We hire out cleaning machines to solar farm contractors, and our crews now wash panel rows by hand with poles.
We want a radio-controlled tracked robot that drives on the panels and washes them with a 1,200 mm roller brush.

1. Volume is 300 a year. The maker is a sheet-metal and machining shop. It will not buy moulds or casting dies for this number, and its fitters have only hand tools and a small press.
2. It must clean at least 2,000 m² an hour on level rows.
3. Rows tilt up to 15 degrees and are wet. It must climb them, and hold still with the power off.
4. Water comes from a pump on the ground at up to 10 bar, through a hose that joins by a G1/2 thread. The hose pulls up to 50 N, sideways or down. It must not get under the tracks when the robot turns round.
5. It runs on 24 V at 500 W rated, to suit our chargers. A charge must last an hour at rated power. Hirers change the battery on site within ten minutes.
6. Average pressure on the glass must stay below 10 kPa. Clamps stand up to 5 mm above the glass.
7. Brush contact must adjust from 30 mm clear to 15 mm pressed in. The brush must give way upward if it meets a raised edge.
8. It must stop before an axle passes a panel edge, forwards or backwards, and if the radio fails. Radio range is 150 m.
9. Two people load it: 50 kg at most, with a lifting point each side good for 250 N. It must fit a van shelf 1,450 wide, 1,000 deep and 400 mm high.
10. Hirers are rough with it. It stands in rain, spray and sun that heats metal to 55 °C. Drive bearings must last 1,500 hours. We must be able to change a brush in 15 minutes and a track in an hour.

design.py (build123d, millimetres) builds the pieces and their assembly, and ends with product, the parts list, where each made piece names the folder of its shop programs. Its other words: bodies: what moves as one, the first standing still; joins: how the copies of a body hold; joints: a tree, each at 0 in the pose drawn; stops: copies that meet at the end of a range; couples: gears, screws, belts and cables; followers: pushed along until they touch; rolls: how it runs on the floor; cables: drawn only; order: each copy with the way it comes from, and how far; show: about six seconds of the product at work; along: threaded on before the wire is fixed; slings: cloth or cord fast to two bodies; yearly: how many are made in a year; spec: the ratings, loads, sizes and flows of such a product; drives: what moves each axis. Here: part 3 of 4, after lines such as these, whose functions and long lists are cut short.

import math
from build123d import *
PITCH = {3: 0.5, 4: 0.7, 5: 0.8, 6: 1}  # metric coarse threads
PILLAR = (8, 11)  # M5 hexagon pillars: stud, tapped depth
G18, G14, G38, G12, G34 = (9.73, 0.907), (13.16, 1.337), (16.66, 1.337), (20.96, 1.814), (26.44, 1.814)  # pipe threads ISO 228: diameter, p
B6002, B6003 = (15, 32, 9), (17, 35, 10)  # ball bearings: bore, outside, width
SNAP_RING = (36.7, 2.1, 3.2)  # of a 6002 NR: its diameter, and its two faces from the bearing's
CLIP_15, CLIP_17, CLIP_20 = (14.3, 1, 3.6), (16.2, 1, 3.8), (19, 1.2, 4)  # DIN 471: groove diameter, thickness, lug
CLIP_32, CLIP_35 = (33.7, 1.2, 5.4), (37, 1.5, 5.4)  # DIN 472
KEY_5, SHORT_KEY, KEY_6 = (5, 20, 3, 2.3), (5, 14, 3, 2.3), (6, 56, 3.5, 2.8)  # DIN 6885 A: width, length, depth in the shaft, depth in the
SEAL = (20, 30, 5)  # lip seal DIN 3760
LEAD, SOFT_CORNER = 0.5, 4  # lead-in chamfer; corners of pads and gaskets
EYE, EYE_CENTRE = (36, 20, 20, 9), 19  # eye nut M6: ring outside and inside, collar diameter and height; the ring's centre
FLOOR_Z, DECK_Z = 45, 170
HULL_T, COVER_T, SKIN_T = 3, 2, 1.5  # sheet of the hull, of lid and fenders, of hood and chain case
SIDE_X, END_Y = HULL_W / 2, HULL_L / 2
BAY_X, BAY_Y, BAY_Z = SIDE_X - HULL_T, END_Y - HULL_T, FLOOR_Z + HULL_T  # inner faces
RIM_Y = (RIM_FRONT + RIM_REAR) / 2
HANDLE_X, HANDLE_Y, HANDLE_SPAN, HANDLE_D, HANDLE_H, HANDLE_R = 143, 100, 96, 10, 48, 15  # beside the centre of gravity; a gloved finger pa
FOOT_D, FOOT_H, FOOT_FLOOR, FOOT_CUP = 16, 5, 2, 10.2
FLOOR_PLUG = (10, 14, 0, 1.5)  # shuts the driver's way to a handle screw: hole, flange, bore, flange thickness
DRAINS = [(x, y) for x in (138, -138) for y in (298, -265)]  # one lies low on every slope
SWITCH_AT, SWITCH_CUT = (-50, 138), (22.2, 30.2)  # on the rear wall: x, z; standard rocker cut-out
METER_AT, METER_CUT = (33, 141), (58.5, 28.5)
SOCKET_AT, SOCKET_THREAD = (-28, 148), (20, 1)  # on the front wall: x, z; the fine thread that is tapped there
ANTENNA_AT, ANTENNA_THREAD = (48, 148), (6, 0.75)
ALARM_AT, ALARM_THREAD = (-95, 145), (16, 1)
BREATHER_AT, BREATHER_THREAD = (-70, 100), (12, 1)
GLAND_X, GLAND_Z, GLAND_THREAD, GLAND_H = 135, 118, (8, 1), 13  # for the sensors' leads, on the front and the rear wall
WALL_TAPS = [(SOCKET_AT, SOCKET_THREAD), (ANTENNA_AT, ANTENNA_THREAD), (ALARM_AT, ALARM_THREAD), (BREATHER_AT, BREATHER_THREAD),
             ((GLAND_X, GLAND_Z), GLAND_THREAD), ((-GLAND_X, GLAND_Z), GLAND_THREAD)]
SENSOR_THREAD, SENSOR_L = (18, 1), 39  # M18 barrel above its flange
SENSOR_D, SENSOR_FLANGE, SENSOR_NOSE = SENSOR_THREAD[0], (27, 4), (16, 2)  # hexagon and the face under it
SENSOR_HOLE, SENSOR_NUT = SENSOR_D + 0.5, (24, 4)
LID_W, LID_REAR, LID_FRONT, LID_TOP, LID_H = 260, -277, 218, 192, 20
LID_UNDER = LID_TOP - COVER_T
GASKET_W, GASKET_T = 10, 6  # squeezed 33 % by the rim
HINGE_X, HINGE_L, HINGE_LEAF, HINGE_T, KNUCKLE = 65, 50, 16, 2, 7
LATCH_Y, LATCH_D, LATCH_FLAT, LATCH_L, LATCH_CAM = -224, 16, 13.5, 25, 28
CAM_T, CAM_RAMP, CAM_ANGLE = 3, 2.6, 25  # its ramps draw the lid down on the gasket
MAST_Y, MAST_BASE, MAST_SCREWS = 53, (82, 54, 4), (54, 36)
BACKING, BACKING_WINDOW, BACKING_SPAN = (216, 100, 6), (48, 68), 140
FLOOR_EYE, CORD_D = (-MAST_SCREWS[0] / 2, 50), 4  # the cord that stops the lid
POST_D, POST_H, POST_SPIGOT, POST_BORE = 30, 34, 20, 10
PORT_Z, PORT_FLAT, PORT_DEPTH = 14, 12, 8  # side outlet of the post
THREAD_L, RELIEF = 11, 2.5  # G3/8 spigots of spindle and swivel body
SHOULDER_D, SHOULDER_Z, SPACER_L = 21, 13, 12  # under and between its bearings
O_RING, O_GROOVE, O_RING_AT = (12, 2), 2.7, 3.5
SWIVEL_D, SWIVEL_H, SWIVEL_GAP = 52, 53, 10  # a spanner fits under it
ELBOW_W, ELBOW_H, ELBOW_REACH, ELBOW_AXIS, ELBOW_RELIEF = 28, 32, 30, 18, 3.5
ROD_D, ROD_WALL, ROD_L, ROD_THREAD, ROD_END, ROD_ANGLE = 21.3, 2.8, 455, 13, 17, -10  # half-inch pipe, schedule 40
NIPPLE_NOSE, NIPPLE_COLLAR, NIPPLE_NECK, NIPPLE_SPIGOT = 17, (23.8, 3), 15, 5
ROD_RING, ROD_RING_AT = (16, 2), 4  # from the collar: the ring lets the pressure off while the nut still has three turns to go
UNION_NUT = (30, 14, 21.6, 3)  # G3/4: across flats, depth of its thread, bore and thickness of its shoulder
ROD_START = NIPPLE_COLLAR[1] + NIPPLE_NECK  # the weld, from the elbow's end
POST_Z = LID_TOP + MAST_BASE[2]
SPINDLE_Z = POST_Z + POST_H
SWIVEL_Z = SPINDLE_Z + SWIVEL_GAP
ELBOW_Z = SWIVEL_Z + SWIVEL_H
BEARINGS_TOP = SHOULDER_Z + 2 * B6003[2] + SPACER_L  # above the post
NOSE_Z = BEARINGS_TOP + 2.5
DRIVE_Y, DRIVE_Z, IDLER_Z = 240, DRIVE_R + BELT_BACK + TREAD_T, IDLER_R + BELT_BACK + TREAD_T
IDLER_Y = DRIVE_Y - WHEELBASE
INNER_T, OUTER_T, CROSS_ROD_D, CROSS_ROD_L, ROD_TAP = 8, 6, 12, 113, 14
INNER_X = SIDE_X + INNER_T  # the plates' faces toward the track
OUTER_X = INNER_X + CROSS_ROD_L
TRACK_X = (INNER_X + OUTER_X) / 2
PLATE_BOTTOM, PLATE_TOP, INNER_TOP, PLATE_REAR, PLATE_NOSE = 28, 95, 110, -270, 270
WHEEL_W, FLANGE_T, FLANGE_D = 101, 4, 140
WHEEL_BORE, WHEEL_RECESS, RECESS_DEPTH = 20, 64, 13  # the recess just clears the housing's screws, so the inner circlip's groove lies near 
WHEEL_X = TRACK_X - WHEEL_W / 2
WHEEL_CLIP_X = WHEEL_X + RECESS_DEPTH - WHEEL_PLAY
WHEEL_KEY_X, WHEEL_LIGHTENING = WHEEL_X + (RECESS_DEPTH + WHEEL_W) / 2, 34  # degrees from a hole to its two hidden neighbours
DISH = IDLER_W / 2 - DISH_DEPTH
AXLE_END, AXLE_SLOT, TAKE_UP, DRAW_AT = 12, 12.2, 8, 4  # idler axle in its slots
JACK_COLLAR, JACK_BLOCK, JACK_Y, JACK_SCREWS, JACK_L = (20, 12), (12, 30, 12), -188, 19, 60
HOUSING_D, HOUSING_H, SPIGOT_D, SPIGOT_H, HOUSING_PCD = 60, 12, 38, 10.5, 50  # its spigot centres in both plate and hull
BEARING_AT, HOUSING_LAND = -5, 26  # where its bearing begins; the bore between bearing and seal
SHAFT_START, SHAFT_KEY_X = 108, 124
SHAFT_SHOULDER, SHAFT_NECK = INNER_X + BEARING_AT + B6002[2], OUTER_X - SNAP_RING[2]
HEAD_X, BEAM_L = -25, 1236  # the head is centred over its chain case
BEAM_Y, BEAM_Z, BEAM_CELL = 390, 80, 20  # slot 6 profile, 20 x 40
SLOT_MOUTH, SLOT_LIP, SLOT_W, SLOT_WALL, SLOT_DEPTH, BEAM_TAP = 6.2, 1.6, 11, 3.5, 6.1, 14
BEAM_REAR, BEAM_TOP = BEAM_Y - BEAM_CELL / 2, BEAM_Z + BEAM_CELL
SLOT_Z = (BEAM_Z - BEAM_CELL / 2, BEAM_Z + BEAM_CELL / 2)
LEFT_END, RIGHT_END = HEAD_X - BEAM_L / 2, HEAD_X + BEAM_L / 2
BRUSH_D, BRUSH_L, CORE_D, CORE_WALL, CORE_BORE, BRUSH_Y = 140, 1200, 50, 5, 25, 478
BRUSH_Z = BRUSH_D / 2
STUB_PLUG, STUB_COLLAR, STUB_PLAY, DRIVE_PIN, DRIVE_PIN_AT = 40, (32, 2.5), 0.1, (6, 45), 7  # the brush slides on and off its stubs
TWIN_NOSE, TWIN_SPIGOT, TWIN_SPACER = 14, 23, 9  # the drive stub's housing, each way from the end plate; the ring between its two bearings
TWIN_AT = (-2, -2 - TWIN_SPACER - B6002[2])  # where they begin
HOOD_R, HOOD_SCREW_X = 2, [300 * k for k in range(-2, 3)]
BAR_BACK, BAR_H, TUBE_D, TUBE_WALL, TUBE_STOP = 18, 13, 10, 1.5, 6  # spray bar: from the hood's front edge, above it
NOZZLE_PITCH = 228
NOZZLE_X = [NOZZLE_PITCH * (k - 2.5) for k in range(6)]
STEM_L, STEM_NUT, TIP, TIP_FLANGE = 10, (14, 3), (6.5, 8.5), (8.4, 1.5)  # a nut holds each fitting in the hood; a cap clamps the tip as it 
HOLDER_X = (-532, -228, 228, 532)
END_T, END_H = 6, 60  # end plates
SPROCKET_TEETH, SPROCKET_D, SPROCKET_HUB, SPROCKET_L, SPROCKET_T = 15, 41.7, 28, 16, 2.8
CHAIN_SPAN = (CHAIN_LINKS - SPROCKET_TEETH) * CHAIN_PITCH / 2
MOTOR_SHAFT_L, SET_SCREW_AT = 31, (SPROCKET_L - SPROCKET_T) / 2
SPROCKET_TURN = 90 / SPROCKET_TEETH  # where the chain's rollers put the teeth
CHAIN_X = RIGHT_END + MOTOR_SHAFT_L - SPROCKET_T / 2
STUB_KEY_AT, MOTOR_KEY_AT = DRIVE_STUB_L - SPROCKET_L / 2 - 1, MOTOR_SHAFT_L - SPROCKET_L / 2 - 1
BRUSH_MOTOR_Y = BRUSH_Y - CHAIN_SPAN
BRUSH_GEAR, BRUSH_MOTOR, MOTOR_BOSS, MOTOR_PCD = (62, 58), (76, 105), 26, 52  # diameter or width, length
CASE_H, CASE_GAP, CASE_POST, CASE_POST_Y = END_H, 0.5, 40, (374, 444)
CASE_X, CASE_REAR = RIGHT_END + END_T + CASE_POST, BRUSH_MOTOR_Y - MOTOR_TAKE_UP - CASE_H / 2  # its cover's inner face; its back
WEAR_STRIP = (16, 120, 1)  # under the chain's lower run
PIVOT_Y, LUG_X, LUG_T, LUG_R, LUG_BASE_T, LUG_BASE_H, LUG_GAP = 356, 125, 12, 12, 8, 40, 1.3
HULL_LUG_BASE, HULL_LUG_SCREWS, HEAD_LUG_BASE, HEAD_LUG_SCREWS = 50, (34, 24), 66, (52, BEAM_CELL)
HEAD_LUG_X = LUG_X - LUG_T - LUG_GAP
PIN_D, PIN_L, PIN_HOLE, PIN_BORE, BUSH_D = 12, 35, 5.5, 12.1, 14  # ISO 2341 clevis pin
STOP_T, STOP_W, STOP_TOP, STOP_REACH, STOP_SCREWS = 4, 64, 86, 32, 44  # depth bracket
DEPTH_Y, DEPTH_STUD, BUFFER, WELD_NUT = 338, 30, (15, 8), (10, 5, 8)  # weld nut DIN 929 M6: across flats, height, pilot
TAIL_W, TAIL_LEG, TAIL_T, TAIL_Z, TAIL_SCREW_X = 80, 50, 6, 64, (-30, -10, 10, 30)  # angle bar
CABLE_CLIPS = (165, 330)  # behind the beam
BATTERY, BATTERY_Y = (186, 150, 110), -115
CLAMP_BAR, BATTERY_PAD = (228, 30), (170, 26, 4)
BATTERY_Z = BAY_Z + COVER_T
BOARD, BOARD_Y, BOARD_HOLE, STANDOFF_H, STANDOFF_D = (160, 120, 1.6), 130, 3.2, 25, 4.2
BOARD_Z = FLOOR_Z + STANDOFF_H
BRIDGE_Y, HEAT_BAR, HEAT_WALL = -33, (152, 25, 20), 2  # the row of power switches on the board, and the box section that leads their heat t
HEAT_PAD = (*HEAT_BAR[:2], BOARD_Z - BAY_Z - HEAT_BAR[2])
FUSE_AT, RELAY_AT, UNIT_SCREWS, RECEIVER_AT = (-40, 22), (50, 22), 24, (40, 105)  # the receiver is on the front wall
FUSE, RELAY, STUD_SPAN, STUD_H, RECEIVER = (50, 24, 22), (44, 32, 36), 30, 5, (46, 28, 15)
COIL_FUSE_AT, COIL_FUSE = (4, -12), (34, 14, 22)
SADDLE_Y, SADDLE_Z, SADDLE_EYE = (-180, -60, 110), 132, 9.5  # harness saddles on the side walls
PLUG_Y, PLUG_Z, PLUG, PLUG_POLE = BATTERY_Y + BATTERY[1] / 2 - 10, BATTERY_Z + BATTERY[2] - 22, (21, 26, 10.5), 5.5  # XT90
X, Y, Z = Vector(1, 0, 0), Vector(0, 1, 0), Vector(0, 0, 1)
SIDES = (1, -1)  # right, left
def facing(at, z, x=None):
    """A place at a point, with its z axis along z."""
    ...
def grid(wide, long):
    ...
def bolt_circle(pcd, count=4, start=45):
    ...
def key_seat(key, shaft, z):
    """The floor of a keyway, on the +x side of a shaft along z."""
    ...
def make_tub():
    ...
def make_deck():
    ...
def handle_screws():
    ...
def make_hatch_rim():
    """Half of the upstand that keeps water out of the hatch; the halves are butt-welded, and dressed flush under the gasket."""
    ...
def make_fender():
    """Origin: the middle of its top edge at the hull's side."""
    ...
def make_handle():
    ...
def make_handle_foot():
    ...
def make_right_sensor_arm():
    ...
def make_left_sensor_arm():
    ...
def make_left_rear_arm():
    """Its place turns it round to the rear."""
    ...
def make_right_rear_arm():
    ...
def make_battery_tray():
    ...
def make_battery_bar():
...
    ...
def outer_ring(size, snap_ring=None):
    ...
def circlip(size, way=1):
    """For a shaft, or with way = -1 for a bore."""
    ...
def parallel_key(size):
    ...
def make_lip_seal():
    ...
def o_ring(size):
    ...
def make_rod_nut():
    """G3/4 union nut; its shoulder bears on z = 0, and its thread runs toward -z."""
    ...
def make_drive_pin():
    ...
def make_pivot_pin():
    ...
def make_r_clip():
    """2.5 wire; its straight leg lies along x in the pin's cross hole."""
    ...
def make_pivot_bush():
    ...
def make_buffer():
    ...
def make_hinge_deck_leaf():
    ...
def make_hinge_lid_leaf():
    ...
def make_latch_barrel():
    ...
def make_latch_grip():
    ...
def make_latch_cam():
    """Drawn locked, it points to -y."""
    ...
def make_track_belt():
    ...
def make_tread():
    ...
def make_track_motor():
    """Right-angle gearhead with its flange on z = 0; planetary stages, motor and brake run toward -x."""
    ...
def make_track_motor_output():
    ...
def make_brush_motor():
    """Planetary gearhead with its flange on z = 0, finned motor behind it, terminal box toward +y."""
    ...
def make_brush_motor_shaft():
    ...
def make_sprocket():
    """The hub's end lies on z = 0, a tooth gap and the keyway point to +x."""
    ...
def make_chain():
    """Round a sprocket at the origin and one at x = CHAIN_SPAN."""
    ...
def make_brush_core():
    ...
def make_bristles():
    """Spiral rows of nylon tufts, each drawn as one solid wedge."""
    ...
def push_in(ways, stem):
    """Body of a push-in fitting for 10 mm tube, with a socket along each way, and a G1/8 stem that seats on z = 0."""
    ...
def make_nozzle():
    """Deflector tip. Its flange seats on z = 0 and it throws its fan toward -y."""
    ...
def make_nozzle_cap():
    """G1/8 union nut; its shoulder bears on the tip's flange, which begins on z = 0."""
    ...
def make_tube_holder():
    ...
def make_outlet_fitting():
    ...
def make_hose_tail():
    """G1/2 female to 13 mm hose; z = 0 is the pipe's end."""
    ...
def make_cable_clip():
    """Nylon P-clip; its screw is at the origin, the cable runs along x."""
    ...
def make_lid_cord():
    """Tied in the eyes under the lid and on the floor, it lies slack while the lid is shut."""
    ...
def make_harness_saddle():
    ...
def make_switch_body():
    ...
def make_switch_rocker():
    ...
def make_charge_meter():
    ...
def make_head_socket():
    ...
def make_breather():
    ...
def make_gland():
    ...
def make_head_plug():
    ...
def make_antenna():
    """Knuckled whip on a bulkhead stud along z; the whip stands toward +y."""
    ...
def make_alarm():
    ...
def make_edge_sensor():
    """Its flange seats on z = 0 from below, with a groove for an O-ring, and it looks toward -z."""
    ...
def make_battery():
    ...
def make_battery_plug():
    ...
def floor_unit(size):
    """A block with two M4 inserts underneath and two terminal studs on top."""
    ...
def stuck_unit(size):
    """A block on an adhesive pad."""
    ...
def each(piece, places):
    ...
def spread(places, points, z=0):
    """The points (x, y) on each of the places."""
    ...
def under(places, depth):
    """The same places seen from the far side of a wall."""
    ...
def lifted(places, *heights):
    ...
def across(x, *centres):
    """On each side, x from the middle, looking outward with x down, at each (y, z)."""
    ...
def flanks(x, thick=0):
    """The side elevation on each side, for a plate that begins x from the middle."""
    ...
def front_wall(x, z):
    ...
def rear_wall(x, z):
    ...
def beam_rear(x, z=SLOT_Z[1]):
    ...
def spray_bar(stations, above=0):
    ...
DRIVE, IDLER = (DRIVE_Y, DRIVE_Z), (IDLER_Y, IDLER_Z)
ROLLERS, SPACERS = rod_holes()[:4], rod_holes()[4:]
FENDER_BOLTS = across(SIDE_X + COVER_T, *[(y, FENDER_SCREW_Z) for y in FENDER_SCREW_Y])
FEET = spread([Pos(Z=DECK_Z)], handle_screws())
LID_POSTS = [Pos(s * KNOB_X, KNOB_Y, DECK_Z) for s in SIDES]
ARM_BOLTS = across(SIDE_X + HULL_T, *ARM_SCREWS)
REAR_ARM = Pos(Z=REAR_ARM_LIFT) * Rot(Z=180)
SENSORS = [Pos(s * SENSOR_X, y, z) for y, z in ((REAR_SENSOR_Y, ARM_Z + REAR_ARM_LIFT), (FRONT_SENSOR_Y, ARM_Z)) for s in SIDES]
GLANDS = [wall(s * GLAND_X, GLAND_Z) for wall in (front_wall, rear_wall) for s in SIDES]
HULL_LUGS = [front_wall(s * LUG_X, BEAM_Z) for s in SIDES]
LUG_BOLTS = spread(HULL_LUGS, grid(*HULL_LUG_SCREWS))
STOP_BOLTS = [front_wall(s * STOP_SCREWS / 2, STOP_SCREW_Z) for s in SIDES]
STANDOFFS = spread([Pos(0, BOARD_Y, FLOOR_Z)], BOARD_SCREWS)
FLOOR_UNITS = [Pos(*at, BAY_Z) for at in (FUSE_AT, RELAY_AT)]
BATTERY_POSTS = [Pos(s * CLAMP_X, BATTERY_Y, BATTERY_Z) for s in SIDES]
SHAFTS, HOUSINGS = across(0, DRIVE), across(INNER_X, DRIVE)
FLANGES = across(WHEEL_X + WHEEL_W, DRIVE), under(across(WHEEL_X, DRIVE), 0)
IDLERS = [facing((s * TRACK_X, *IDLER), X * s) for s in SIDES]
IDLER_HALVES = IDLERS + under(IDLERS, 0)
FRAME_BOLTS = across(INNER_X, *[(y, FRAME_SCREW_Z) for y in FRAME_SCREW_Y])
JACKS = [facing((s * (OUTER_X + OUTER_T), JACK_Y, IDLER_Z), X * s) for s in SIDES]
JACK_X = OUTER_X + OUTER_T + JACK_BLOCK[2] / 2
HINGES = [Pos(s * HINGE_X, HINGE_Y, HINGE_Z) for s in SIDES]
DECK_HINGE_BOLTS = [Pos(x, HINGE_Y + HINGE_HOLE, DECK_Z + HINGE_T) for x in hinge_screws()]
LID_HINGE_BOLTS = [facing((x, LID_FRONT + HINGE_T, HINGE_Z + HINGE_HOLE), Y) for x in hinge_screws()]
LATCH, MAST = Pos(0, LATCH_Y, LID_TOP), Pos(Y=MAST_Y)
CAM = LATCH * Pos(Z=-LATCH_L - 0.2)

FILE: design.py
MAST_BOLTS = spread([MAST], grid(*MAST_SCREWS), POST_Z)
EYE_BOLT = MAST_BOLTS.pop(2)
EYES = [*under([EYE_BOLT], POST_Z - LID_UNDER + BACKING[2]), Pos(*FLOOR_EYE, BAY_Z)]
SADDLES = [facing((s * BAY_X, y, SADDLE_Z), X * -s) for s in SIDES for y in SADDLE_Y]
SPINDLE, ELBOW = MAST * Pos(Z=SPINDLE_Z), MAST * Pos(Z=ELBOW_Z) * Rot(Z=ROD_ANGLE)
NIPPLE = ELBOW * facing((ELBOW_REACH, 0, ELBOW_AXIS), X)
ROD, ROD_NUT = lifted([NIPPLE], ROD_START, NIPPLE_COLLAR[1])
SWIVEL_BEARINGS = lifted([SPINDLE], SHOULDER_Z, BEARINGS_TOP - B6003[2])
OUTLET = facing((0, MAST_Y + PORT_FLAT, POST_Z + PORT_Z), Y)
PIVOTS = across(LUG_X + LUG_T / 2, (PIVOT_Y, BEAM_Z))
HEAD_LUGS = [beam_rear(s * HEAD_LUG_X, BEAM_Z) for s in SIDES]
HOOD_BOLTS = [Pos(HEAD_X + x, BEAM_Y, BEAM_TOP) for x in HOOD_SCREW_X]
HEAD_LUG_BOLTS = spread(HEAD_LUGS, grid(*HEAD_LUG_SCREWS))
TAIL_BOLTS = [beam_rear(x) for x in TAIL_SCREW_X]
CLIP_BOLTS = [beam_rear(x) for x in CABLE_CLIPS]
SLOT_BOLTS = HOOD_BOLTS + HEAD_LUG_BOLTS + TAIL_BOLTS + CLIP_BOLTS
NOZZLES = under(spray_bar(NOZZLE_X), STEM_L)
BRUSH = facing((HEAD_X, BRUSH_Y, BRUSH_Z), X) * Rot(Z=SPROCKET_TURN)
STUBS = [BRUSH * Pos(Z=BRUSH_L / 2), *under([BRUSH], BRUSH_L / 2)]
DRIVE_HOUSING, IDLE_HOUSING = [facing((HEAD_X + s * BEAM_L / 2, BRUSH_Y, BRUSH_Z), X * -s) for s in SIDES]
SINGLE_HOUSINGS = HOUSINGS + [IDLE_HOUSING]
SHAFT_BEARINGS = lifted(SINGLE_HOUSINGS, BEARING_AT) + lifted([DRIVE_HOUSING], *TWIN_AT[::-1])  # the first four lie against circlips
LIP_SEALS = lifted(SINGLE_HOUSINGS, HOUSING_H - SEAL[2]) + lifted([DRIVE_HOUSING], TWIN_NOSE - SEAL[2])
MOTOR_FLANGE = facing((RIGHT_END, BRUSH_MOTOR_Y, BRUSH_Z), X)
MOTOR_SHAFT = MOTOR_FLANGE * Rot(Z=-SPROCKET_TURN)
HUB_END = SPROCKET_L - SPROCKET_T / 2  # from the chain; the brush's sprocket turns its teeth toward the bearings, the motor's its hub
SPROCKETS = [*under([BRUSH], HEAD_X - CHAIN_X - HUB_END), MOTOR_SHAFT * Pos(Z=CHAIN_X - HUB_END - RIGHT_END)]
SPROCKET_KEYS = [shaft * key_seat(SHORT_KEY, B6002[0], z) for shaft, z in ((STUBS[0], STUB_KEY_AT), (MOTOR_SHAFT, MOTOR_KEY_AT))]
SET_SCREWS = [facing(way * (r + 6) + Z * SET_SCREW_AT, way) for way, r in ((X, B6002[0] / 2 - KEY_5[2] + KEY_5[0]), (Y, B6002[0] / 2))]
CASE_POSTS = [facing((RIGHT_END + END_T, y, BRUSH_Z), X, Z) for y in CASE_POST_Y]
CASE = facing((CASE_X, BRUSH_Y, BRUSH_Z), -X)
RECEIVER_PAD = facing((RECEIVER_AT[0], BAY_Y, RECEIVER_AT[1]), -Y)

if __name__ == "__main__":
    assembly = Compound(children=[
        Location() * make_tub(),  # Tub-1
        Location() * make_deck(),  # Deck-1
        *each(clinch_nut(5), under(LID_POSTS + LUG_BOLTS + STOP_BOLTS, HULL_T)),  # Deck nut
        *each(make_hatch_rim(), [Pos(0, RIM_Y, DECK_Z) * Rot(Z=turn) for turn in (0, 180)]),  # Hatch rim
        *each(make_fender(), [Rot(Z=turn) * Pos(SIDE_X, 0, DECK_Z) for turn in (0, 180)]),  # Fender
        *each(button_screw(5, 8), FENDER_BOLTS),  # Fender screw
        *each(clinch_nut(5), under(FENDER_BOLTS, COVER_T + HULL_T)),  # Fender nut
        *each(make_handle_foot(), FEET),  # Handle foot
        *each(make_handle(), [Pos(s * HANDLE_X, HANDLE_Y, DECK_Z + FOOT_FLOOR) * Rot(Z=90) for s in SIDES]),  # Handle
        *each(cap_screw(5, 12), under(FEET, HULL_T)),  # Handle screw
        *each(grommet(FLOOR_PLUG), spread([Pos(Z=FLOOR_Z)], handle_screws())),  # Floor plug
        *each(make_drain_valve(), spread([Pos(Z=FLOOR_Z)], DRAINS)),  # Drain valve
        *each(hex_post(LID_UNDER - DECK_Z), LID_POSTS),  # Lid post
        *each(make_hull_lug(), HULL_LUGS),  # Hull lug
        *each(make_pivot_bush(), under(PIVOTS, LUG_T)),  # Pivot bush
        *each(cap_screw(5, 16), lifted(LUG_BOLTS, LUG_BASE_T)),  # Hull lug screw
        Pos(Y=END_Y) * make_depth_bracket(),  # Depth bracket-1
        *each(button_screw(5, 10), lifted(STOP_BOLTS, STOP_T)),  # Depth bracket screw
        Pos(0, DEPTH_Y, FLOOR_Z + STOP_T) * make_buffer(),  # Buffer-1
        *each(make_weld_nut(), under([Pos(0, DEPTH_Y, STOP_TOP)], STOP_T)),  # Depth nut
        Pos(0, DEPTH_Y, TAIL_Z + TAIL_T + DEPTH_STUD) * star_knob(32, 6, DEPTH_STUD),  # Depth screw-1
        Pos(0, DEPTH_Y, STOP_TOP) * plain_nut(6),  # Depth lock nut-1

        flanks(SIDE_X, INNER_T)[0] * make_inner_plate(),  # Inner plate-1
        flanks(SIDE_X, INNER_T)[1] * make_left_inner_plate(),  # Left inner plate-1
        *each(make_outer_plate(), flanks(OUTER_X, OUTER_T)),  # Outer plate
        *each(make_cross_rod(), across(INNER_X, *ROLLERS, *SPACERS) + BATTERY_POSTS),  # Cross rod
        *each(button_screw(6, 20), under(across(INNER_X, *ROLLERS), INNER_T)),  # Roller axle screw
        *each(sunk_screw(6, 20), under(across(INNER_X, *SPACERS), INNER_T)),  # Spacer screw
        *each(button_screw(6, 16), FRAME_BOLTS),  # Track frame screw
        *each(clinch_nut(6), under(FRAME_BOLTS, INNER_T + HULL_T)),  # Track frame nut
        *each(button_screw(6, 16), across(OUTER_X + OUTER_T, *ROLLERS, *SPACERS)),  # Outer plate screw
        *each(make_roller(), across(TRACK_X, *ROLLERS)),  # Roller
        *each(make_track_motor(), [facing((s * BAY_X, *DRIVE), X * s) for s in SIDES]),  # Track motor
        *each(make_track_motor_output(), across(BAY_X, DRIVE)),  # Track motor output
        *each(make_bearing_housing(), SINGLE_HOUSINGS),  # Bearing housing

        *each(make_lip_seal(), LIP_SEALS),  # Lip seal
        *each(outer_ring(B6002), SHAFT_BEARINGS),  # Shaft bearing outer ring
        *each(inner_ring(B6002), SHAFT_BEARINGS),  # Shaft bearing inner ring
        *each(circlip(CLIP_32, -1), lifted(SHAFT_BEARINGS[:4], -CLIP_32[1])),  # Housing circlip
        *each(circlip(CLIP_15), lifted(SHAFT_BEARINGS[:4], -CLIP_15[1])),  # Shaft circlip
        *each(cap_screw(5, 35), spread(HOUSINGS, bolt_circle(HOUSING_PCD), HOUSING_H)),  # Track motor screw
        *each(make_drive_shaft(), SHAFTS),  # Drive shaft
        *each(parallel_key(KEY_5), [shaft * key_seat(KEY_5, B6002[0], SHAFT_KEY_X) for shaft in SHAFTS]),  # Motor key
        *each(parallel_key(KEY_6), [shaft * key_seat(KEY_6, WHEEL_BORE, WHEEL_KEY_X) for shaft in SHAFTS]),  # Wheel key
        *each(circlip(CLIP_20), lifted(SHAFTS, WHEEL_CLIP_X - CLIP_20[1], WHEEL_X + WHEEL_W)),  # Wheel circlip
        *each(make_drive_wheel(), across(WHEEL_X, DRIVE)),  # Drive wheel
        *each(make_outer_flange(), FLANGES[0]),  # Outer flange
        *each(make_inner_flange(), FLANGES[1]),  # Inner flange
        *each(sunk_screw(4, 16), spread(FLANGES[0], wheel_screws(), FLANGE_T)),  # Outer flange screw
        *each(sunk_screw(4, 16), spread(FLANGES[1], wheel_screws(), FLANGE_T)),  # Inner flange screw
        *each(outer_ring(B6002, SNAP_RING), across(SHAFT_NECK, DRIVE)),  # Plate bearing outer ring
        *each(inner_ring(B6002), across(SHAFT_NECK, DRIVE)),  # Plate bearing inner ring
        *each(make_idler_hub(), IDLERS),  # Idler hub
        *each(make_idler(), IDLER_HALVES),  # Idler
        *each(button_screw(5, 45), spread(IDLER_HALVES, idler_screws(), DISH)),  # Idler screw
        *each(make_idler_axle(), IDLERS),  # Idler axle
        *each(outer_ring(B6002), lifted(IDLERS, -DISH, DISH - B6002[2])),  # Idler bearing outer ring
        *each(inner_ring(B6002), lifted(IDLERS, -DISH, DISH - B6002[2])),  # Idler bearing inner ring
        *each(circlip(CLIP_15), lifted(IDLERS, -DISH - CLIP_15[1])),  # Idler circlip
        *each(cap_screw(4, 40), [facing((s * (INNER_X - DRAW_AT), PLATE_REAR, IDLER_Z), -Y) for s in SIDES]),  # Draw screw
        *each(make_axle_collar(), across(OUTER_X + OUTER_T, IDLER)),  # Axle collar
        *each(cap_screw(6, 16), across(OUTER_X + OUTER_T + JACK_COLLAR[1] / 2, IDLER)),  # Axle screw
        *each(make_jack_block(), JACKS),  # Jack block
        *each(cap_screw(4, 12), spread(JACKS, [(0, s * JACK_SCREWS / 2) for s in SIDES], JACK_BLOCK[2] / 2)),  # Jack block screw
        *each(hex_bolt(5, JACK_L), [facing((s * JACK_X, IDLER_Y + JACK_COLLAR[0] / 2 + JACK_L, IDLER_Z), Y, Z) for s in SIDES]),  # Jack screw
        *each(plain_nut(5), [facing((s * JACK_X, JACK_Y + JACK_BLOCK[0] / 2, IDLER_Z), Y, Z) for s in SIDES]),  # Jack nut
        *each(make_track_belt(), flanks(TRACK_X)),  # Track belt
        *each(make_tread(), flanks(TRACK_X)),  # Tread

        rear_wall(*SWITCH_AT) * make_switch_body(),  # Power switch-1
        rear_wall(*SWITCH_AT) * make_switch_rocker(),  # Rocker-1
        rear_wall(*METER_AT) * make_charge_meter(),  # Charge meter-1
        front_wall(*SOCKET_AT) * make_head_socket(),  # Head socket-1
        front_wall(*SOCKET_AT) * make_head_plug(),  # Head plug-1
        front_wall(*ANTENNA_AT) * make_antenna(),  # Antenna-1
        front_wall(*ALARM_AT) * make_alarm(),  # Alarm-1
        front_wall(*BREATHER_AT) * make_breather(),  # Breather-1
        *each(make_gland(), GLANDS),  # Lead gland
        Location() * make_right_sensor_arm(),  # Right sensor arm-1
        Location() * make_left_sensor_arm(),  # Left sensor arm-1
        REAR_ARM * make_right_rear_arm(),  # Right rear arm-1
        REAR_ARM * make_left_rear_arm(),  # Left rear arm-1
        *each(button_screw(5, 10), ARM_BOLTS),  # Arm screw
        *each(clinch_nut(5), under(ARM_BOLTS, 2 * HULL_T)),  # Arm nut
        *each(make_edge_sensor(), SENSORS),  # Edge sensor
        *each(hexagon(*SENSOR_NUT, SENSOR_D), lifted(SENSORS, HULL_T)),  # Sensor nut
        *each(ring(3, STANDOFF_D, STANDOFF_H), STANDOFFS),  # Standoff
        Pos(0, BOARD_Y + BRIDGE_Y, BAY_Z + HEAT_BAR[2] / 2) * make_heat_bar(),  # Heat bar-1
        Pos(0, BOARD_Y + BRIDGE_Y, BAY_Z + HEAT_BAR[2]) * stuck_unit(HEAT_PAD),  # Thermal pad-1
        Pos(0, BOARD_Y, BOARD_Z) * make_controller(),  # Controller-1
        *each(button_screw(3, 6), lifted(STANDOFFS, STANDOFF_H + BOARD[2])),  # Board screw
        FLOOR_UNITS[0] * floor_unit(FUSE),  # Fuse-1
        FLOOR_UNITS[1] * floor_unit(RELAY),  # Relay-1
        *each(button_screw(4, 10), under(spread(FLOOR_UNITS, [(s * UNIT_SCREWS / 2, 0) for s in SIDES]), HULL_T)),  # Floor screw
        RECEIVER_PAD * stuck_unit(RECEIVER),  # Receiver-1
        Pos(*COIL_FUSE_AT, BAY_Z) * stuck_unit(COIL_FUSE),  # Coil fuse-1
        *each(make_harness_saddle(), SADDLES),  # Harness saddle
        Pos(0, BATTERY_Y, BAY_Z) * make_battery_tray(),  # Battery tray-1
        *each(button_screw(6, 16), under(BATTERY_POSTS, COVER_T + HULL_T)),  # Tray screw
        Pos(0, BATTERY_Y, BATTERY_Z) * make_battery(),  # Battery-1
        Pos(0, PLUG_Y, PLUG_Z) * make_battery_plug(),  # Battery plug-1
        Pos(0, BATTERY_Y, BATTERY_Z + CROSS_ROD_L - BATTERY_PAD[2]) * make_battery_pad(),  # Battery pad-1
        Pos(0, BATTERY_Y, BATTERY_Z + CROSS_ROD_L) * make_battery_bar(),  # Battery bar-1
        *each(star_knob(32, 6, 12), lifted(BATTERY_POSTS, CROSS_ROD_L + HULL_T)),  # Battery knob

        Pos(Z=LID_TOP) * make_lid(),  # Lid-1
        Pos(0, RIM_Y, LID_UNDER - GASKET_T) * make_lid_gasket(),  # Lid gasket-1
        *each(make_hinge_deck_leaf(), HINGES),  # Hinge deck leaf
        *each(make_hinge_lid_leaf(), [hinge * Rot(X=90) for hinge in HINGES]),  # Hinge lid leaf
        *each(sunk_screw(3, 8), DECK_HINGE_BOLTS + LID_HINGE_BOLTS),  # Hinge screw
        *each(clinch_nut(3), under(DECK_HINGE_BOLTS, HINGE_T + HULL_T) + under(LID_HINGE_BOLTS, HINGE_T + COVER_T)),  # Hinge nut
        *each(star_knob(25, 5, 10), lifted(LID_POSTS, LID_TOP - DECK_Z)),  # Lid knob
        LATCH * make_latch_barrel(),  # Latch barrel-1
        LATCH * make_latch_grip(),  # Latch grip-1
        CAM * make_latch_cam(),  # Latch cam-1
        *each(button_screw(4, 8), under([CAM], CAM_T)),  # Cam screw
        *each(hexagon(19, 2.5, LATCH_D), under([LATCH], COVER_T)),  # Latch nut
        MAST * Pos(Z=LID_TOP) * make_mast_base(),  # Mast base-1
        MAST * Pos(Z=LID_UNDER - BACKING[2]) * make_backing_plate(),  # Backing plate-1
        *each(button_screw(6, 12), MAST_BOLTS),  # Mast screw
        EYE_BOLT * button_screw(6, 20),  # Lid eye screw-1
        *each(button_screw(6, 12), under(EYES[1:], HULL_T)),  # Floor eye screw
        *each(make_eye_nut(), EYES),  # Eye nut
        Location() * make_lid_cord(),  # Lid cord-1
        MAST * Pos(Z=POST_Z) * Rot(Z=90) * make_mast_post(),  # Mast post-1
        OUTLET * make_outlet_fitting(),  # Outlet fitting-1
        SPINDLE * make_spindle(),  # Spindle-1
        *each(inner_ring(B6003), SWIVEL_BEARINGS),  # Swivel bearing inner ring
        *each(outer_ring(B6003), SWIVEL_BEARINGS),  # Swivel bearing outer ring
        SPINDLE * Pos(Z=SHOULDER_Z + B6003[2]) * make_swivel_spacer(),  # Swivel spacer-1
        SPINDLE * Pos(Z=BEARINGS_TOP) * circlip(CLIP_17),  # Spindle circlip-1
        SPINDLE * Pos(Z=SHOULDER_Z - CLIP_35[1]) * circlip(CLIP_35, -1),  # Swivel circlip-1
        SPINDLE * Pos(Z=NOSE_Z + O_RING_AT + O_GROOVE / 2) * o_ring(O_RING),  # O-ring-1
        MAST * Pos(Z=SWIVEL_Z) * make_swivel_body(),  # Swivel body-1
        ELBOW * make_swivel_elbow(),  # Swivel elbow-1
        ROD * make_swing_rod(),  # Swing rod-1
        NIPPLE * make_rod_nipple(),  # Rod nipple-1
        NIPPLE * Pos(Z=-ROD_RING_AT - O_GROOVE / 2) * o_ring(ROD_RING),  # Rod O-ring-1
        ROD_NUT * make_rod_nut(),  # Rod nut-1
        ROD * Pos(Z=ROD_L) * make_hose_tail(),  # Hose tail-1

        Pos(HEAD_X, BEAM_Y, BEAM_Z) * make_beam(),  # Beam-1
        *each(make_hammer_nut(), lifted(SLOT_BOLTS, -SLOT_LIP)),  # Hammer nut
        *each(make_head_lug(), HEAD_LUGS),  # Head lug
        *each(cap_screw(5, 12), lifted(HEAD_LUG_BOLTS, LUG_BASE_T)),  # Head lug screw
        *each(make_pivot_pin(), PIVOTS),  # Pivot pin
        *each(ring(13, 24, 2.5), under(PIVOTS, 2 * LUG_T + LUG_GAP)),  # Pivot washer
        *each(make_r_clip(), lifted(PIVOTS, PIN_HOLE - PIN_L)),  # Pivot clip
        Pos(0, BEAM_REAR, TAIL_Z) * Rot(Z=180) * make_tail(),  # Tail-1
        *each(button_screw(5, 10), lifted(TAIL_BOLTS, TAIL_T)),  # Tail screw
        *each(make_cable_clip(), CLIP_BOLTS),  # Cable clip
        *each(button_screw(5, 6), lifted(CLIP_BOLTS, COVER_T)),  # Slot screw
        facing((RIGHT_END, 0, 0), X) * make_drive_end_plate(),  # Drive end plate-1
        facing((LEFT_END - END_T, 0, 0), X) * make_idle_end_plate(),  # Idle end plate-1
        *each(cap_screw(5, 16), [Pos(X=HEAD_X) * end for end in across(BEAM_L / 2 + END_T, *[(BEAM_Y, z) for z in SLOT_Z])]),  # End plate screw
        DRIVE_HOUSING * make_drive_housing(),  # Drive housing-1
        DRIVE_HOUSING * Pos(Z=TWIN_AT[0] - TWIN_SPACER) * make_stub_spacer(),  # Stub spacer-1
        *each(button_screw(5, 18), spread([DRIVE_HOUSING, IDLE_HOUSING], bolt_circle(HOUSING_PCD), HOUSING_H)),  # Housing screw
        BRUSH * make_brush_core(),  # Brush core-1
        BRUSH * make_bristles(),  # Bristles-1
        STUBS[0] * make_drive_stub(),  # Drive stub-1
        STUBS[1] * make_idle_stub(),  # Idle stub-1
        *each(make_drive_pin(), [stub_end * facing((-DRIVE_PIN[1] / 2, 0, -DRIVE_PIN_AT), X) for stub_end in STUBS]),  # Drive pin
        MOTOR_FLANGE * make_brush_motor(),  # Brush motor-1
        MOTOR_SHAFT * make_brush_motor_shaft(),  # Brush motor shaft-1
        *each(ring(5.3, 10, 1), spread([MOTOR_FLANGE], bolt_circle(MOTOR_PCD), END_T)),  # Brush motor washer
        *each(hex_bolt(5, 16), spread([MOTOR_FLANGE], bolt_circle(MOTOR_PCD), END_T + 1)),  # Brush motor screw
        *each(parallel_key(SHORT_KEY), SPROCKET_KEYS),  # Sprocket key
        *each(make_sprocket(), SPROCKETS),  # Sprocket
        *each(set_screw(5, 6), [hub * seat for hub in SPROCKETS for seat in SET_SCREWS]),  # Sprocket screw
        facing((CHAIN_X, BRUSH_MOTOR_Y, BRUSH_Z), X) * make_chain(),  # Chain-1
        *each(hex_post(CASE_POST), CASE_POSTS),  # Case post
        CASE * Pos(Z=-SKIN_T) * make_chain_case(),  # Chain case-1
        CASE * make_case_band(),  # Case band-1
        Pos(CHAIN_X, BRUSH_Y - CHAIN_SPAN / 2, BRUSH_Z - CASE_H / 2 + SKIN_T) * stuck_unit(WEAR_STRIP),  # Wear strip-1
        *each(button_screw(5, 10), lifted(CASE_POSTS, CASE_POST + SKIN_T)),  # Case screw
        Pos(X=HEAD_X) * make_hood(),  # Hood-1
        *each(button_screw(5, 6), lifted(HOOD_BOLTS, SKIN_T)),  # Hood screw
        *each(push_in((X, -X), True), spray_bar(NOZZLE_X[1:-1])),  # Nozzle tee
        *each(push_in((X,), True), [end * Rot(Z=turn) for end, turn in zip(spray_bar(NOZZLE_X[::5]), (0, 180))]),  # Nozzle elbow
        *each(push_in((X, -X, -Y), False), spray_bar([0])),  # Feed tee
        *each(make_long_tube(), spray_bar([k * NOZZLE_PITCH for k in (-2, -1, 1, 2)], BAR_H)),  # Long tube
        *each(make_short_tube(), spray_bar([k * NOZZLE_PITCH / 4 for k in (-1, 1)], BAR_H)),  # Short tube
        *each(hexagon(*STEM_NUT, G18[0]), under(spray_bar(NOZZLE_X), SKIN_T)),  # Nozzle nut
        *each(make_nozzle(), NOZZLES),  # Nozzle
        *each(make_nozzle_cap(), NOZZLES),  # Nozzle cap
        *each(make_tube_holder(), spray_bar(HOLDER_X)),  # Tube holder
        *each(button_screw(4, 6), under(spray_bar(HOLDER_X), SKIN_T)),  # Holder screw
    ])


# ================================================================ the product
SHEET, PLATE, BAR, INOX = "aluminium 5052-H32", "aluminium 6061-T6", "stainless steel 303", "stainless steel 304"
GREY, BLACK, BRIGHT, WHITE = "#4b545c paint", "#17181a paint", "stainless steel", "white plastic"
DARK, BLUE = "black plastic", "#1d2a5c plastic"


def made(folder, material, finish, *threads, **more):
    return {"folder": folder, "material": material, "finish": finish, **({"threads": list(threads)} if threads else {}), **more}


def unit(name, material, finish, grams, *threads, **more):
    return {"bought": name, "material": material, "finish": finish, "grams": grams, **({"threads": list(threads)} if threads else {}), **more}


def stainless(name):
    return {"bought": name, "material": "stainless A2", "finish": BRIGHT}


def thread(male, size, start, end):
    d, pitch = size if isinstance(size, tuple) else (size, PITCH[size])
    start, end = ([0, 0, p] if isinstance(p, (int, float)) else list(p) for p in (start, end))
    return {"male": male, "d": d, "pitch": pitch, "from": start, "to": end}


def male(size, start, end):
    return thread(True, size, start, end)


def female(size, start, end):
    return thread(False, size, start, end)


def inserts(d, points, depth):
    return [female(d, (x, y, 0), (x, y, depth)) for x, y in points]


def copies(piece, count, first=1, step=1):
    return [f"{piece}-{first + step * k}" for k in range(count)]


def share(piece, k, count=1):
    """The copies on the right (k = 0) or the left (k = 1)."""
    return copies(piece, count, k * count + 1)


def put(names, *moves):
    """A step of the assembly; the moves lead from the copies' place outward."""
    step = {"put": [names] if isinstance(names, str) else names}
    if len(moves) == 1:
        return {**step, "from": list(moves[0].normalized()), "travel": moves[0].length}
    return {**step, "path": [list(move) for move in moves]} if moves else step


def group(name, *steps):
    return {"group": name, "steps": list(steps)}


def bearing(name, n):
    return [f"{name} bearing outer ring-{n}", f"{name} bearing inner ring-{n}"]


def hinge(name, on, at, axis, **more):
    return {"name": name, "type": "hinge", "on": on, "moves": name, "at": list(at), "axis": list(axis), **more}


def cable(d, finish, *points):
    """Points are (place, direction) on the frame, or (body, place, direction)."""
    return {"d": d, "finish": finish, "through": [[*(body or ["frame"]), list(at), list(Vector(way).normalized())] for *body, at, way in points]}


TRACK_MOTOR = "right-angle planetary gear motor 24 V 150 W, 26:1, hollow output 15 with keyway, spring-applied brake 0.5 N m 6 W"
BRUSH_DRIVE = "planetary gear motor 24 V 200 W, 10:1, IP65, keyed shaft 15"
SWITCH = "rectangular rocker switch with splash cover, cut-out 30.2 x 22.2, 2-pole, 16 A, IP65 with its panel gasket"
BUTT_HINGE, CAM_LATCH = "butt hinge 50 x 32 x 2, black stainless, 2 screws a leaf", "quarter-turn cam latch 16 x 25, star grip, IP65 with its panel gasket"
BRUSH_ROLLER = "spiral brush roller 140 x 1200, soft nylon on a glass-filled 50 core, bore 25"
TRACK = "endless T10 timing belt, 100 x 1320, 132 teeth, with a bonded 9 mm EPDM cover, Shore A 35, chevron-grooved"
UNIT_INSERTS = inserts(4, [(s * UNIT_SCREWS / 2, 0) for s in SIDES], 9)

pieces = {
    "Tub": made("tub", SHEET, GREY),
    "Deck": made("deck", SHEET, GREY, *[female(size, (x, END_Y, z), (x, BAY_Y, z)) for (x, z), size in WALL_TAPS],
                 *[female(GLAND_THREAD, (s * GLAND_X, -END_Y, GLAND_Z), (s * GLAND_X, -BAY_Y, GLAND_Z)) for s in SIDES]),
    "Hatch rim": made("hatch_rim", SHEET, GREY),
    "Fender": made("fender", SHEET, GREY),
    "Lid": made("lid", SHEET, GREY),
    "Lid gasket": made("lid_gasket", "foam", "black foam"),
    "Handle": made("handle", INOX, BRIGHT),
    "Handle foot": made("handle_foot", BAR, BRIGHT),
    "Hull lug": made("hull_lug", PLATE, BLACK),
    "Head lug": made("head_lug", PLATE, BLACK),
    "Depth bracket": made("depth_bracket", INOX, BLACK),
    "Tail": made("tail", PLATE, BLACK),
    "Inner plate": made("inner_plate", PLATE, BLACK),
    "Left inner plate": made("left_inner_plate", PLATE, BLACK),
    "Outer plate": made("outer_plate", PLATE, "#d9dde0 paint"),
    "Cross rod": made("cross_rod", BAR, BRIGHT),
    "Roller": made("roller", "HDPE", WHITE),
    "Drive wheel": made("drive_wheel", "acetal (POM)", WHITE),
    "Outer flange": made("outer_flange", "acetal (POM)", WHITE),
    "Inner flange": made("inner_flange", "acetal (POM)", WHITE),
    "Drive shaft": made("drive_shaft", BAR, BRIGHT),
    "Bearing housing": made("bearing_housing", PLATE, "aluminium"),
    "Idler": made("idler", "HDPE", WHITE),
    "Idler hub": made("idler_hub", PLATE, "aluminium"),
    "Idler axle": made("idler_axle", BAR, BRIGHT),
    "Axle collar": made("axle_collar", BAR, BRIGHT),
    "Jack block": made("jack_block", PLATE, "aluminium", female(5, *[(s * JACK_BLOCK[0] / 2, 0, JACK_BLOCK[2] / 2) for s in SIDES])),
    "Right sensor arm": made("right_sensor_arm", SHEET, BLACK),
    "Left sensor arm": made("left_sensor_arm", SHEET, BLACK),
    "Right rear arm": made("right_rear_arm", SHEET, BLACK),
    "Left rear arm": made("left_rear_arm", SHEET, BLACK),
    "Controller": made("controller", "FR4", "green"),
    "Battery tray": made("battery_tray", SHEET, "aluminium"),
    "Battery bar": made("battery_bar", SHEET, "aluminium"),
    "Battery pad": made("battery_pad", "foam", "black foam"),
    "Mast base": made("mast_base", PLATE, BLACK),
    "Backing plate": made("backing_plate", PLATE, "aluminium"),
    "Mast post": made("mast_post", PLATE, BLACK, female(G38, POST_H, POST_H - THREAD_L - 1), female(G14, (PORT_FLAT, 0, PORT_Z), (PORT_FLAT - PORT_DEPTH, 0, PORT_Z))),
    "Spindle": made("spindle", BAR, BRIGHT, male(G38, -RELIEF, -THREAD_L)),
    "Swivel spacer": made("swivel_spacer", BAR, BRIGHT),
    "Swivel body": made("swivel_body", "brass C360", "brass", male(G38, SWIVEL_H + RELIEF, SWIVEL_H + THREAD_L)),
    "Swivel elbow": made("swivel_elbow", "brass C360", "brass", female(G38, 0, THREAD_L + 1), male(G34, *[(x, 0, ELBOW_AXIS) for x in (ELBOW_REACH, ELBOW_W / 2 + ELBOW_RELIEF)])),
    "Swing rod": made("swing_rod", INOX, BRIGHT, male(G12, ROD_L, ROD_L - ROD_THREAD)),
    "Beam": made("beam", "aluminium 6063-T6", "black anodised aluminium"),
    "Hood": made("hood", SHEET, "#3c5670 paint"),
    "Drive end plate": made("drive_end_plate", PLATE, BLACK),
    "Idle end plate": made("idle_end_plate", PLATE, BLACK),
    "Drive stub": made("drive_stub", BAR, BRIGHT),
    "Idle stub": made("idle_stub", BAR, BRIGHT),
    "Chain case": made("chain_case", SHEET, BLACK),
    "Long tube": made("long_tube", "PA6", DARK),
    "Short tube": made("short_tube", "PA6", DARK),
    "Case band": made("case_band", SHEET, BLACK),
    "Drive housing": made("drive_housing", PLATE, "aluminium"),
    "Stub spacer": made("stub_spacer", BAR, BRIGHT),
    "Rod nipple": made("rod_nipple", INOX, BRIGHT),
    "Heat bar": made("heat_bar", "aluminium 6063-T6", "aluminium"),

    "Track motor": unit(TRACK_MOTOR, "steel", BLACK, 2230, *inserts(5, bolt_circle(HOUSING_PCD), -13)),
    "Track motor output": unit(TRACK_MOTOR, "steel", "steel", 115),
    "Brush motor": unit(BRUSH_DRIVE, "steel", BLACK, 2300, *inserts(5, bolt_circle(MOTOR_PCD), -12)),
    "Brush motor shaft": unit(BRUSH_DRIVE, "steel", "steel", 72),
    "Track belt": unit(TRACK, "rubber", "black rubber", 640, flexible=True),
    "Tread": unit(TRACK, "rubber EPDM", "#b9b7b0 rubber", 1240),
    "Chain": unit("nickel-plated roller chain 05B-1, 50 links with joiner, 4.4 kN", "steel", "nickel", 72),
    "Sprocket": unit("nickel-plated sprocket 05B-1, 15 teeth, bore 15, keyway 5", "steel C45", "nickel", 62,
                     *[female(5, way * SPROCKET_HUB / 2 + Z * SET_SCREW_AT, way * B6002[0] / 2 + Z * SET_SCREW_AT) for way in (X, Y)]),
    "Brush core": unit(BRUSH_ROLLER, "PP-GF30", WHITE, 1000),

    "Bristles": unit(BRUSH_ROLLER, "nylon bristles", DARK, 550, flexible=True),
    "Battery": unit("lithium-ion battery pack 24 V 29 Ah, 7S, with BMS protection, thermistor and XT90 socket", "ABS", DARK, 4600),
    "Battery plug": unit("XT90 plug, 45 A", "PA6", "yellow plastic", 9),
    "Fuse": unit("MIDI fuse holder with fuse 32 V 40 A", "PA6-GF30", DARK, 38, *UNIT_INSERTS),
    "Coil fuse": unit("blade fuse holder with fuse 32 V 2 A, self-adhesive", "PA6", DARK, 9),
    "Relay": unit("power relay 24 V 80 A, stud terminals, coil 1.8 W", "PA6-GF30", DARK, 85, *UNIT_INSERTS),
    "Receiver": unit("radio receiver 2.4 GHz 5 V, 10 channels, serial output, failsafe", "ABS", DARK, 17),
    "Antenna": unit("whip antenna 2.4 GHz on a bulkhead socket", "ABS", DARK, 14, male(ANTENNA_THREAD, 0, -11)),
    "Power switch": unit(SWITCH, "PA6", DARK, 14),
    "Rocker": unit(SWITCH, "PC", "#d8323c plastic", 4),
    "Charge meter": unit("battery charge meter 24 V, LCD, snap-in 58.5 x 28.5, IP65 with its panel gasket", "ABS", "#b4c3c8 plastic", 21),
    "Alarm": unit("flashing buzzer 24 V 0.5 W, 16 mm, IP65", "PC", DARK, 12, male(ALARM_THREAD, 0, -14)),
    "Edge sensor": unit("ultrasonic sensor M18 with sealing flange, 24 V 0.5 W, 30 to 300 mm, NPN, IP67", "PBT-GF30", DARK, 30, male(SENSOR_THREAD, 0, SENSOR_L)),
    "Head socket": unit("circular panel socket M20x1, 2 poles 25 A, keyed, IP67", "zinc", "nickel", 28, male(SOCKET_THREAD, 0, -6), male(SOCKET_THREAD, 4, 13)),
    "Head plug": unit("circular cable plug M20x1, 2 poles 25 A, keyed, IP67", "zinc", "nickel", 45, female(SOCKET_THREAD, 4, 13)),
    "Breather": unit("screw-in membrane vent M12x1, IP68", "PA6", DARK, 2, male(BREATHER_THREAD, 0, -6)),
    "Lead gland": unit("miniature cable gland M8x1, cable 3.5 to 5 mm, IP68", "brass", BLACK, 6, male(GLAND_THREAD, 0, -5)),
    "Thermal pad": unit("thermal gap pad 152 x 25 x 2, putty-soft, insulating, 3 W/m K, self-adhesive", "silicone", "grey rubber", 22),
    "Sensor nut": unit("thin panel nut M18x1, hexagon 24, 4 thick, brass", "brass", "nickel", 8.7, female(SENSOR_THREAD, 0, 4)),
    "Cable clip": unit("nylon P-clip 8 mm, 12 wide, M5, black", "PA6", DARK, 1.2),
    "Harness saddle": unit("wire saddle 15 x 14 on a self-adhesive base 20 x 20", "PA6", WHITE, 1.4),
    "Drain valve": unit("push-in duckbill drain valve for a 10 mm hole, 3 mm panel", "rubber EPDM", "black rubber", 0.8, flexible=True),
    "Wear strip": unit("self-adhesive nylon wear strip 120 x 16 x 1", "PA6", WHITE, 2.2),
    "Floor plug": unit("push-in rubber blanking plug for a 10 mm hole, 3 mm panel", "rubber EPDM", "black rubber", 0.7, flexible=True),
    "Eye nut": unit("eye nut M6, 75 kg, stainless A2", "stainless A2", BRIGHT, 45, female(6, 0, EYE[3])),
    "Lid cord": unit("braided polyester cord 4 mm, 3 kN", "fabric", "white fabric", 4, flexible=True),
    "Depth nut": unit("hexagon weld nut DIN 929 M6, stainless A2", "stainless steel 304", BLACK, 2.5, female(6, -0.7, WELD_NUT[1])),
    "Hinge deck leaf": unit(BUTT_HINGE, "stainless steel", BLACK, 21),
    "Hinge lid leaf": unit(BUTT_HINGE, "stainless steel", BLACK, 14),
    "Latch barrel": unit(CAM_LATCH, "zinc die-cast", "chrome", 17, male((LATCH_D, 1), 0, -LATCH_L)),
    "Latch grip": unit(CAM_LATCH, "zinc die-cast", DARK, 22, female(4, -LATCH_L - CAM_T, 7 - LATCH_L)),
    "Latch cam": unit("latch cam 28 x 13 x 3, square 7", "zinc steel", "zinc steel", 8),
    "Latch nut": unit("thin panel nut M16x1, hexagon 19, 2.5 thick, brass", "brass", "nickel", 2.4, female((LATCH_D, 1), 0, 2.5)),
    "Lid knob": unit("star knob 25, M5x10 stud, DIN 6336", "PA6-GF30", DARK, 8, male(5, 0, -10)),
    "Battery knob": unit("star knob 32, M6x12 stud, DIN 6336", "PA6-GF30", DARK, 15, male(6, 0, -12)),
    "Depth screw": unit("star knob 32, M6x30 stud, DIN 6336", "PA6-GF30", DARK, 19, male(6, 0, -DEPTH_STUD)),
    **{name: unit(f"hexagon pillar M5 x {long} with stud, nickel-plated brass", "brass", "nickel", 0.45 * long, male(5, 0, -PILLAR[0]), female(5, long, long - PILLAR[1]))
       for name, long in (("Lid post", LID_UNDER - DECK_Z), ("Case post", CASE_POST))},
    "Buffer": unit("rubber stop buffer 15 x 8, stud M4 x 6", "rubber", "black rubber", 5, male(4, 0, -6)),
    "Pivot pin": unit("clevis pin ISO2341 B 12 x 35, 3.2 mm cross hole, stainless A2", "stainless A2", BRIGHT, 40),
    "Pivot clip": unit("R-clip 2.5 mm, for 9 to 13 mm pin, DIN11024, stainless A2", "stainless spring steel", BRIGHT, 4, flexible=True),
    "Pivot bush": unit("flanged plain bush 12 x 14 x 12, flange 20, plastic", "acetal (POM)", "grey plastic", 1),
    "Hammer nut": unit("hammer nut for profile 20, slot 6, M5, steel", "steel", "nickel", 1.2, female(5, 1.3, -3.1)),
    "Lip seal": unit("rotary shaft seal 20 x 30 x 5, type A, nbr, stainless spring", "rubber NBR", "black rubber", 4),
    "Motor key": unit("parallel key DIN6885 A 5 x 5 x 20, steel C45", "steel C45", "steel", 3.7),
    "Sprocket key": unit("parallel key DIN6885 A 5 x 5 x 14, steel C45", "steel C45", "steel", 2.5),
    "Wheel key": unit("parallel key DIN6885 A 6 x 6 x 56, stainless", "stainless steel", BRIGHT, 15.5),
    "Wheel circlip": unit("shaft circlip DIN 471 20 x 1.2, groove 19 x 1.3", "stainless spring steel", BRIGHT, 1.3, flexible=True),
    **{name: unit("shaft circlip DIN 471 15 x 1, groove 14.3 x 1.1", "stainless spring steel", BRIGHT, 0.7, flexible=True) for name in ("Idler circlip", "Shaft circlip")},
    "Housing circlip": unit("bore circlip DIN 472 32 x 1.2, groove 33.7 x 1.3", "stainless spring steel", BRIGHT, 2.3, flexible=True),
    "Spindle circlip": unit("shaft circlip DIN 471 17 x 1, groove 16.2 x 1.1", "stainless spring steel", BRIGHT, 0.8, flexible=True),
    "Swivel circlip": unit("bore circlip DIN 472 35 x 1.5, groove 37 x 1.6", "stainless spring steel", BRIGHT, 3.5, flexible=True),
    "Outlet fitting": unit("push-in fitting G1/4, 10 mm tube, straight, 10 bar, brass", "brass", "brass", 22, male(G14, 0, -7)),
    "Rod nut": unit("union nut G3/4, hexagon 30, for half-inch pipe, brass", "brass", "brass", 37, female(G34, -UNION_NUT[1], 0)),
    "Hose tail": unit("hose tail G1/2 female to 13 mm hose, brass", "brass", "brass", 68, female(G12, -ROD_THREAD, 0)),
    "Nozzle tee": unit("push-in branch tee G1/8, 10 mm tube, 10 bar", "PBT-GF30", BLUE, 22, male(G18, 0, -STEM_L)),
    "Nozzle elbow": unit("push-in elbow G1/8, 10 mm tube, 10 bar", "PBT-GF30", BLUE, 16, male(G18, 0, -STEM_L)),
    "Feed tee": unit("push-in equal tee, 10 mm tube, 10 bar", "PBT-GF30", BLUE, 17),
    "Nozzle nut": unit("lock nut G1/8, hexagon 14, 3 thick, brass", "brass", "brass", 2.4, female(G18, 0, STEM_NUT[1])),
    "Nozzle": unit("deflector fan tip 110 degrees, orifice 1.5, flanged, brass", "brass", "brass", 2.3),
    "Nozzle cap": unit("nozzle cap G1/8, hexagon 14, brass", "brass", "brass", 7, female(G18, SKIN_T + STEM_NUT[1] + LEAD - STEM_L, TIP_FLANGE[1])),
    "Tube holder": unit("tube holder 10 mm, M4 insert, nylon", "PA6", WHITE, 3, female(4, 0, 6.5)),
    "O-ring": {"bought": "ORING 12x2", "material": "rubber NBR"},
    "Rod O-ring": {"bought": "ORING 16x2", "material": "rubber NBR"},
    "Standoff": {"bought": f"STANDOFF M3x{STANDOFF_H}"},
    **{f"{name} bearing {ring_name} ring": unit(f"sealed ball bearing {size}, stainless", "stainless steel", "steel", share * grams)
       for name, size, grams in (("Shaft", "6002-2RS C3 15 x 32 x 9", 30), ("Idler", "6002-2RS C3 15 x 32 x 9", 30), ("Plate", "6002-2RS NR 15 x 32 x 9 with snap ring", 32),
                                 ("Swivel", "6003-2RS 17 x 35 x 10", 39))
       for ring_name, share in (("outer", 0.7), ("inner", 0.3))},
    **{name: stainless(size) for size, names in {
        "ISO4762 M4x12": ["Jack block screw"], "ISO4762 M4x40": ["Draw screw"], "ISO4762 M5x12": ["Handle screw", "Head lug screw"],
        "ISO4762 M5x16": ["Hull lug screw", "End plate screw"], "ISO4017 M5x16": ["Brush motor screw"], "ISO7380 M5x18": ["Housing screw"], "ISO4762 M5x35": ["Track motor screw"],
        "ISO4762 M6x16": ["Axle screw"], "ISO7380 M3x6": ["Board screw"], "ISO7380 M4x6": ["Holder screw"], "ISO7380 M4x8": ["Cam screw"], "ISO7380 M4x10": ["Floor screw"],
        "ISO7380 M5x6": ["Slot screw", "Hood screw"], "ISO7380 M5x8": ["Fender screw"],
        "ISO7380 M5x10": ["Depth bracket screw", "Case screw", "Tail screw", "Arm screw"], "ISO7380 M5x45": ["Idler screw"], "ISO7380 M6x12": ["Mast screw", "Floor eye screw"],
        "ISO7380 M6x16": ["Outer plate screw", "Tray screw", "Track frame screw"], "ISO7380 M6x20": ["Roller axle screw", "Lid eye screw"], "ISO10642 M6x20": ["Spacer screw"],
        "ISO10642 M3x8": ["Hinge screw"], "ISO10642 M4x16": ["Outer flange screw", "Inner flange screw"], "ISO4017 M5x60": ["Jack screw"],
        "ISO4026 M5x6": ["Sprocket screw"], "ISO4032 M5": ["Jack nut"], "ISO4032 M6": ["Depth lock nut"], "ISO7089 M12": ["Pivot washer"], "ISO7089 M5": ["Brush motor washer"],
        "ISO2338 6x45": ["Drive pin"], "CLINCH M3": ["Hinge nut"], "CLINCH M5": ["Deck nut", "Fender nut", "Arm nut"], "CLINCH M6": ["Track frame nut"],
    }.items() for name in names},
}

HANDS = ("right", "left")
bodies = {
    "frame": ["Tub-1"],
    **{f"{hand} track": [name for piece, count in (
        ("Drive shaft", 1), ("Track motor output", 1), ("Motor key", 1), ("Wheel key", 1), ("Wheel circlip", 2), ("Drive wheel", 1), ("Outer flange", 1),
        ("Inner flange", 1), ("Outer flange screw", 3), ("Inner flange screw", 3), ("Shaft bearing inner ring", 1), ("Shaft circlip", 1), ("Plate bearing inner ring", 1),
    ) for name in share(piece, k, count)] for k, hand in enumerate(HANDS)},
    **{f"{hand} idler": [f"Idler hub-{k + 1}", *copies("Idler", 2, k + 1, 2), *share("Idler screw", k, 3), *share("Idler screw", k + 2, 3), *share("Idler bearing outer ring", k, 2)]
       for k, hand in enumerate(HANDS)},
    **{f"roller {n}": [f"Roller-{n}"] for n in range(1, 9)},
    "head": ["Beam-1", "Tail-1", "Drive end plate-1", "Idle end plate-1", "Brush motor-1", "Chain-1", "Chain case-1", "Case band-1", "Wear strip-1", "Hood-1", "Feed tee-1",
             *[name for piece, count in (
                 ("Hammer nut", len(SLOT_BOLTS)), ("Head lug", 2), ("Head lug screw", 8), ("Pivot pin", 2), ("Pivot washer", 2), ("Pivot clip", 2), ("Tail screw", 4),
                 ("Cable clip", 2), ("Slot screw", 2), ("End plate screw", 4), ("Housing screw", 8), ("Brush motor screw", 4), ("Brush motor washer", 4),
                 ("Case post", 2), ("Case screw", 2), ("Hood screw", 5), ("Nozzle tee", 4), ("Nozzle elbow", 2), ("Long tube", 4), ("Short tube", 2),
                 ("Nozzle nut", 6), ("Nozzle", 6), ("Nozzle cap", 6), ("Tube holder", 4), ("Holder screw", 4),
             ) for name in copies(piece, count)],
             "Bearing housing-3", "Drive housing-1", *copies("Lip seal", 2, 3), *copies("Shaft bearing outer ring", 3, 3), *copies("Housing circlip", 2, 3)],
    "brush": ["Brush core-1", "Bristles-1", "Drive stub-1", "Idle stub-1", *copies("Drive pin", 2), *copies("Shaft bearing inner ring", 3, 3), *copies("Shaft circlip", 2, 3),
              "Stub spacer-1", "Sprocket-1", "Sprocket key-1", *copies("Sprocket screw", 2)],
    "brush motor": ["Brush motor shaft-1", "Sprocket-2", "Sprocket key-2", *copies("Sprocket screw", 2, 3)],
    "lid": ["Lid-1", "Lid gasket-1", *copies("Hinge lid leaf", 2), *copies("Hinge screw", 4, 5), *copies("Hinge nut", 4, 5), "Latch barrel-1", "Latch nut-1",
            "Mast base-1", "Backing plate-1", *copies("Mast screw", 3), "Lid eye screw-1", "Eye nut-1", "Mast post-1", "Outlet fitting-1", "Spindle-1", "Spindle circlip-1", "O-ring-1",
            "Swivel spacer-1", *copies("Swivel bearing inner ring", 2)],
    "swivel": ["Swivel body-1", "Swivel circlip-1", *copies("Swivel bearing outer ring", 2), "Swivel elbow-1"],
    "rod": ["Swing rod-1", "Rod nipple-1", "Rod O-ring-1", "Hose tail-1"],
    "rod nut": ["Rod nut-1"],
    "latch": ["Latch grip-1", "Latch cam-1", "Cam screw-1"],
    **{f"{hand} knob": share("Lid knob", k) for k, hand in enumerate(HANDS)},
    "depth screw": ["Depth screw-1"],
    "rocker": ["Rocker-1"],
}
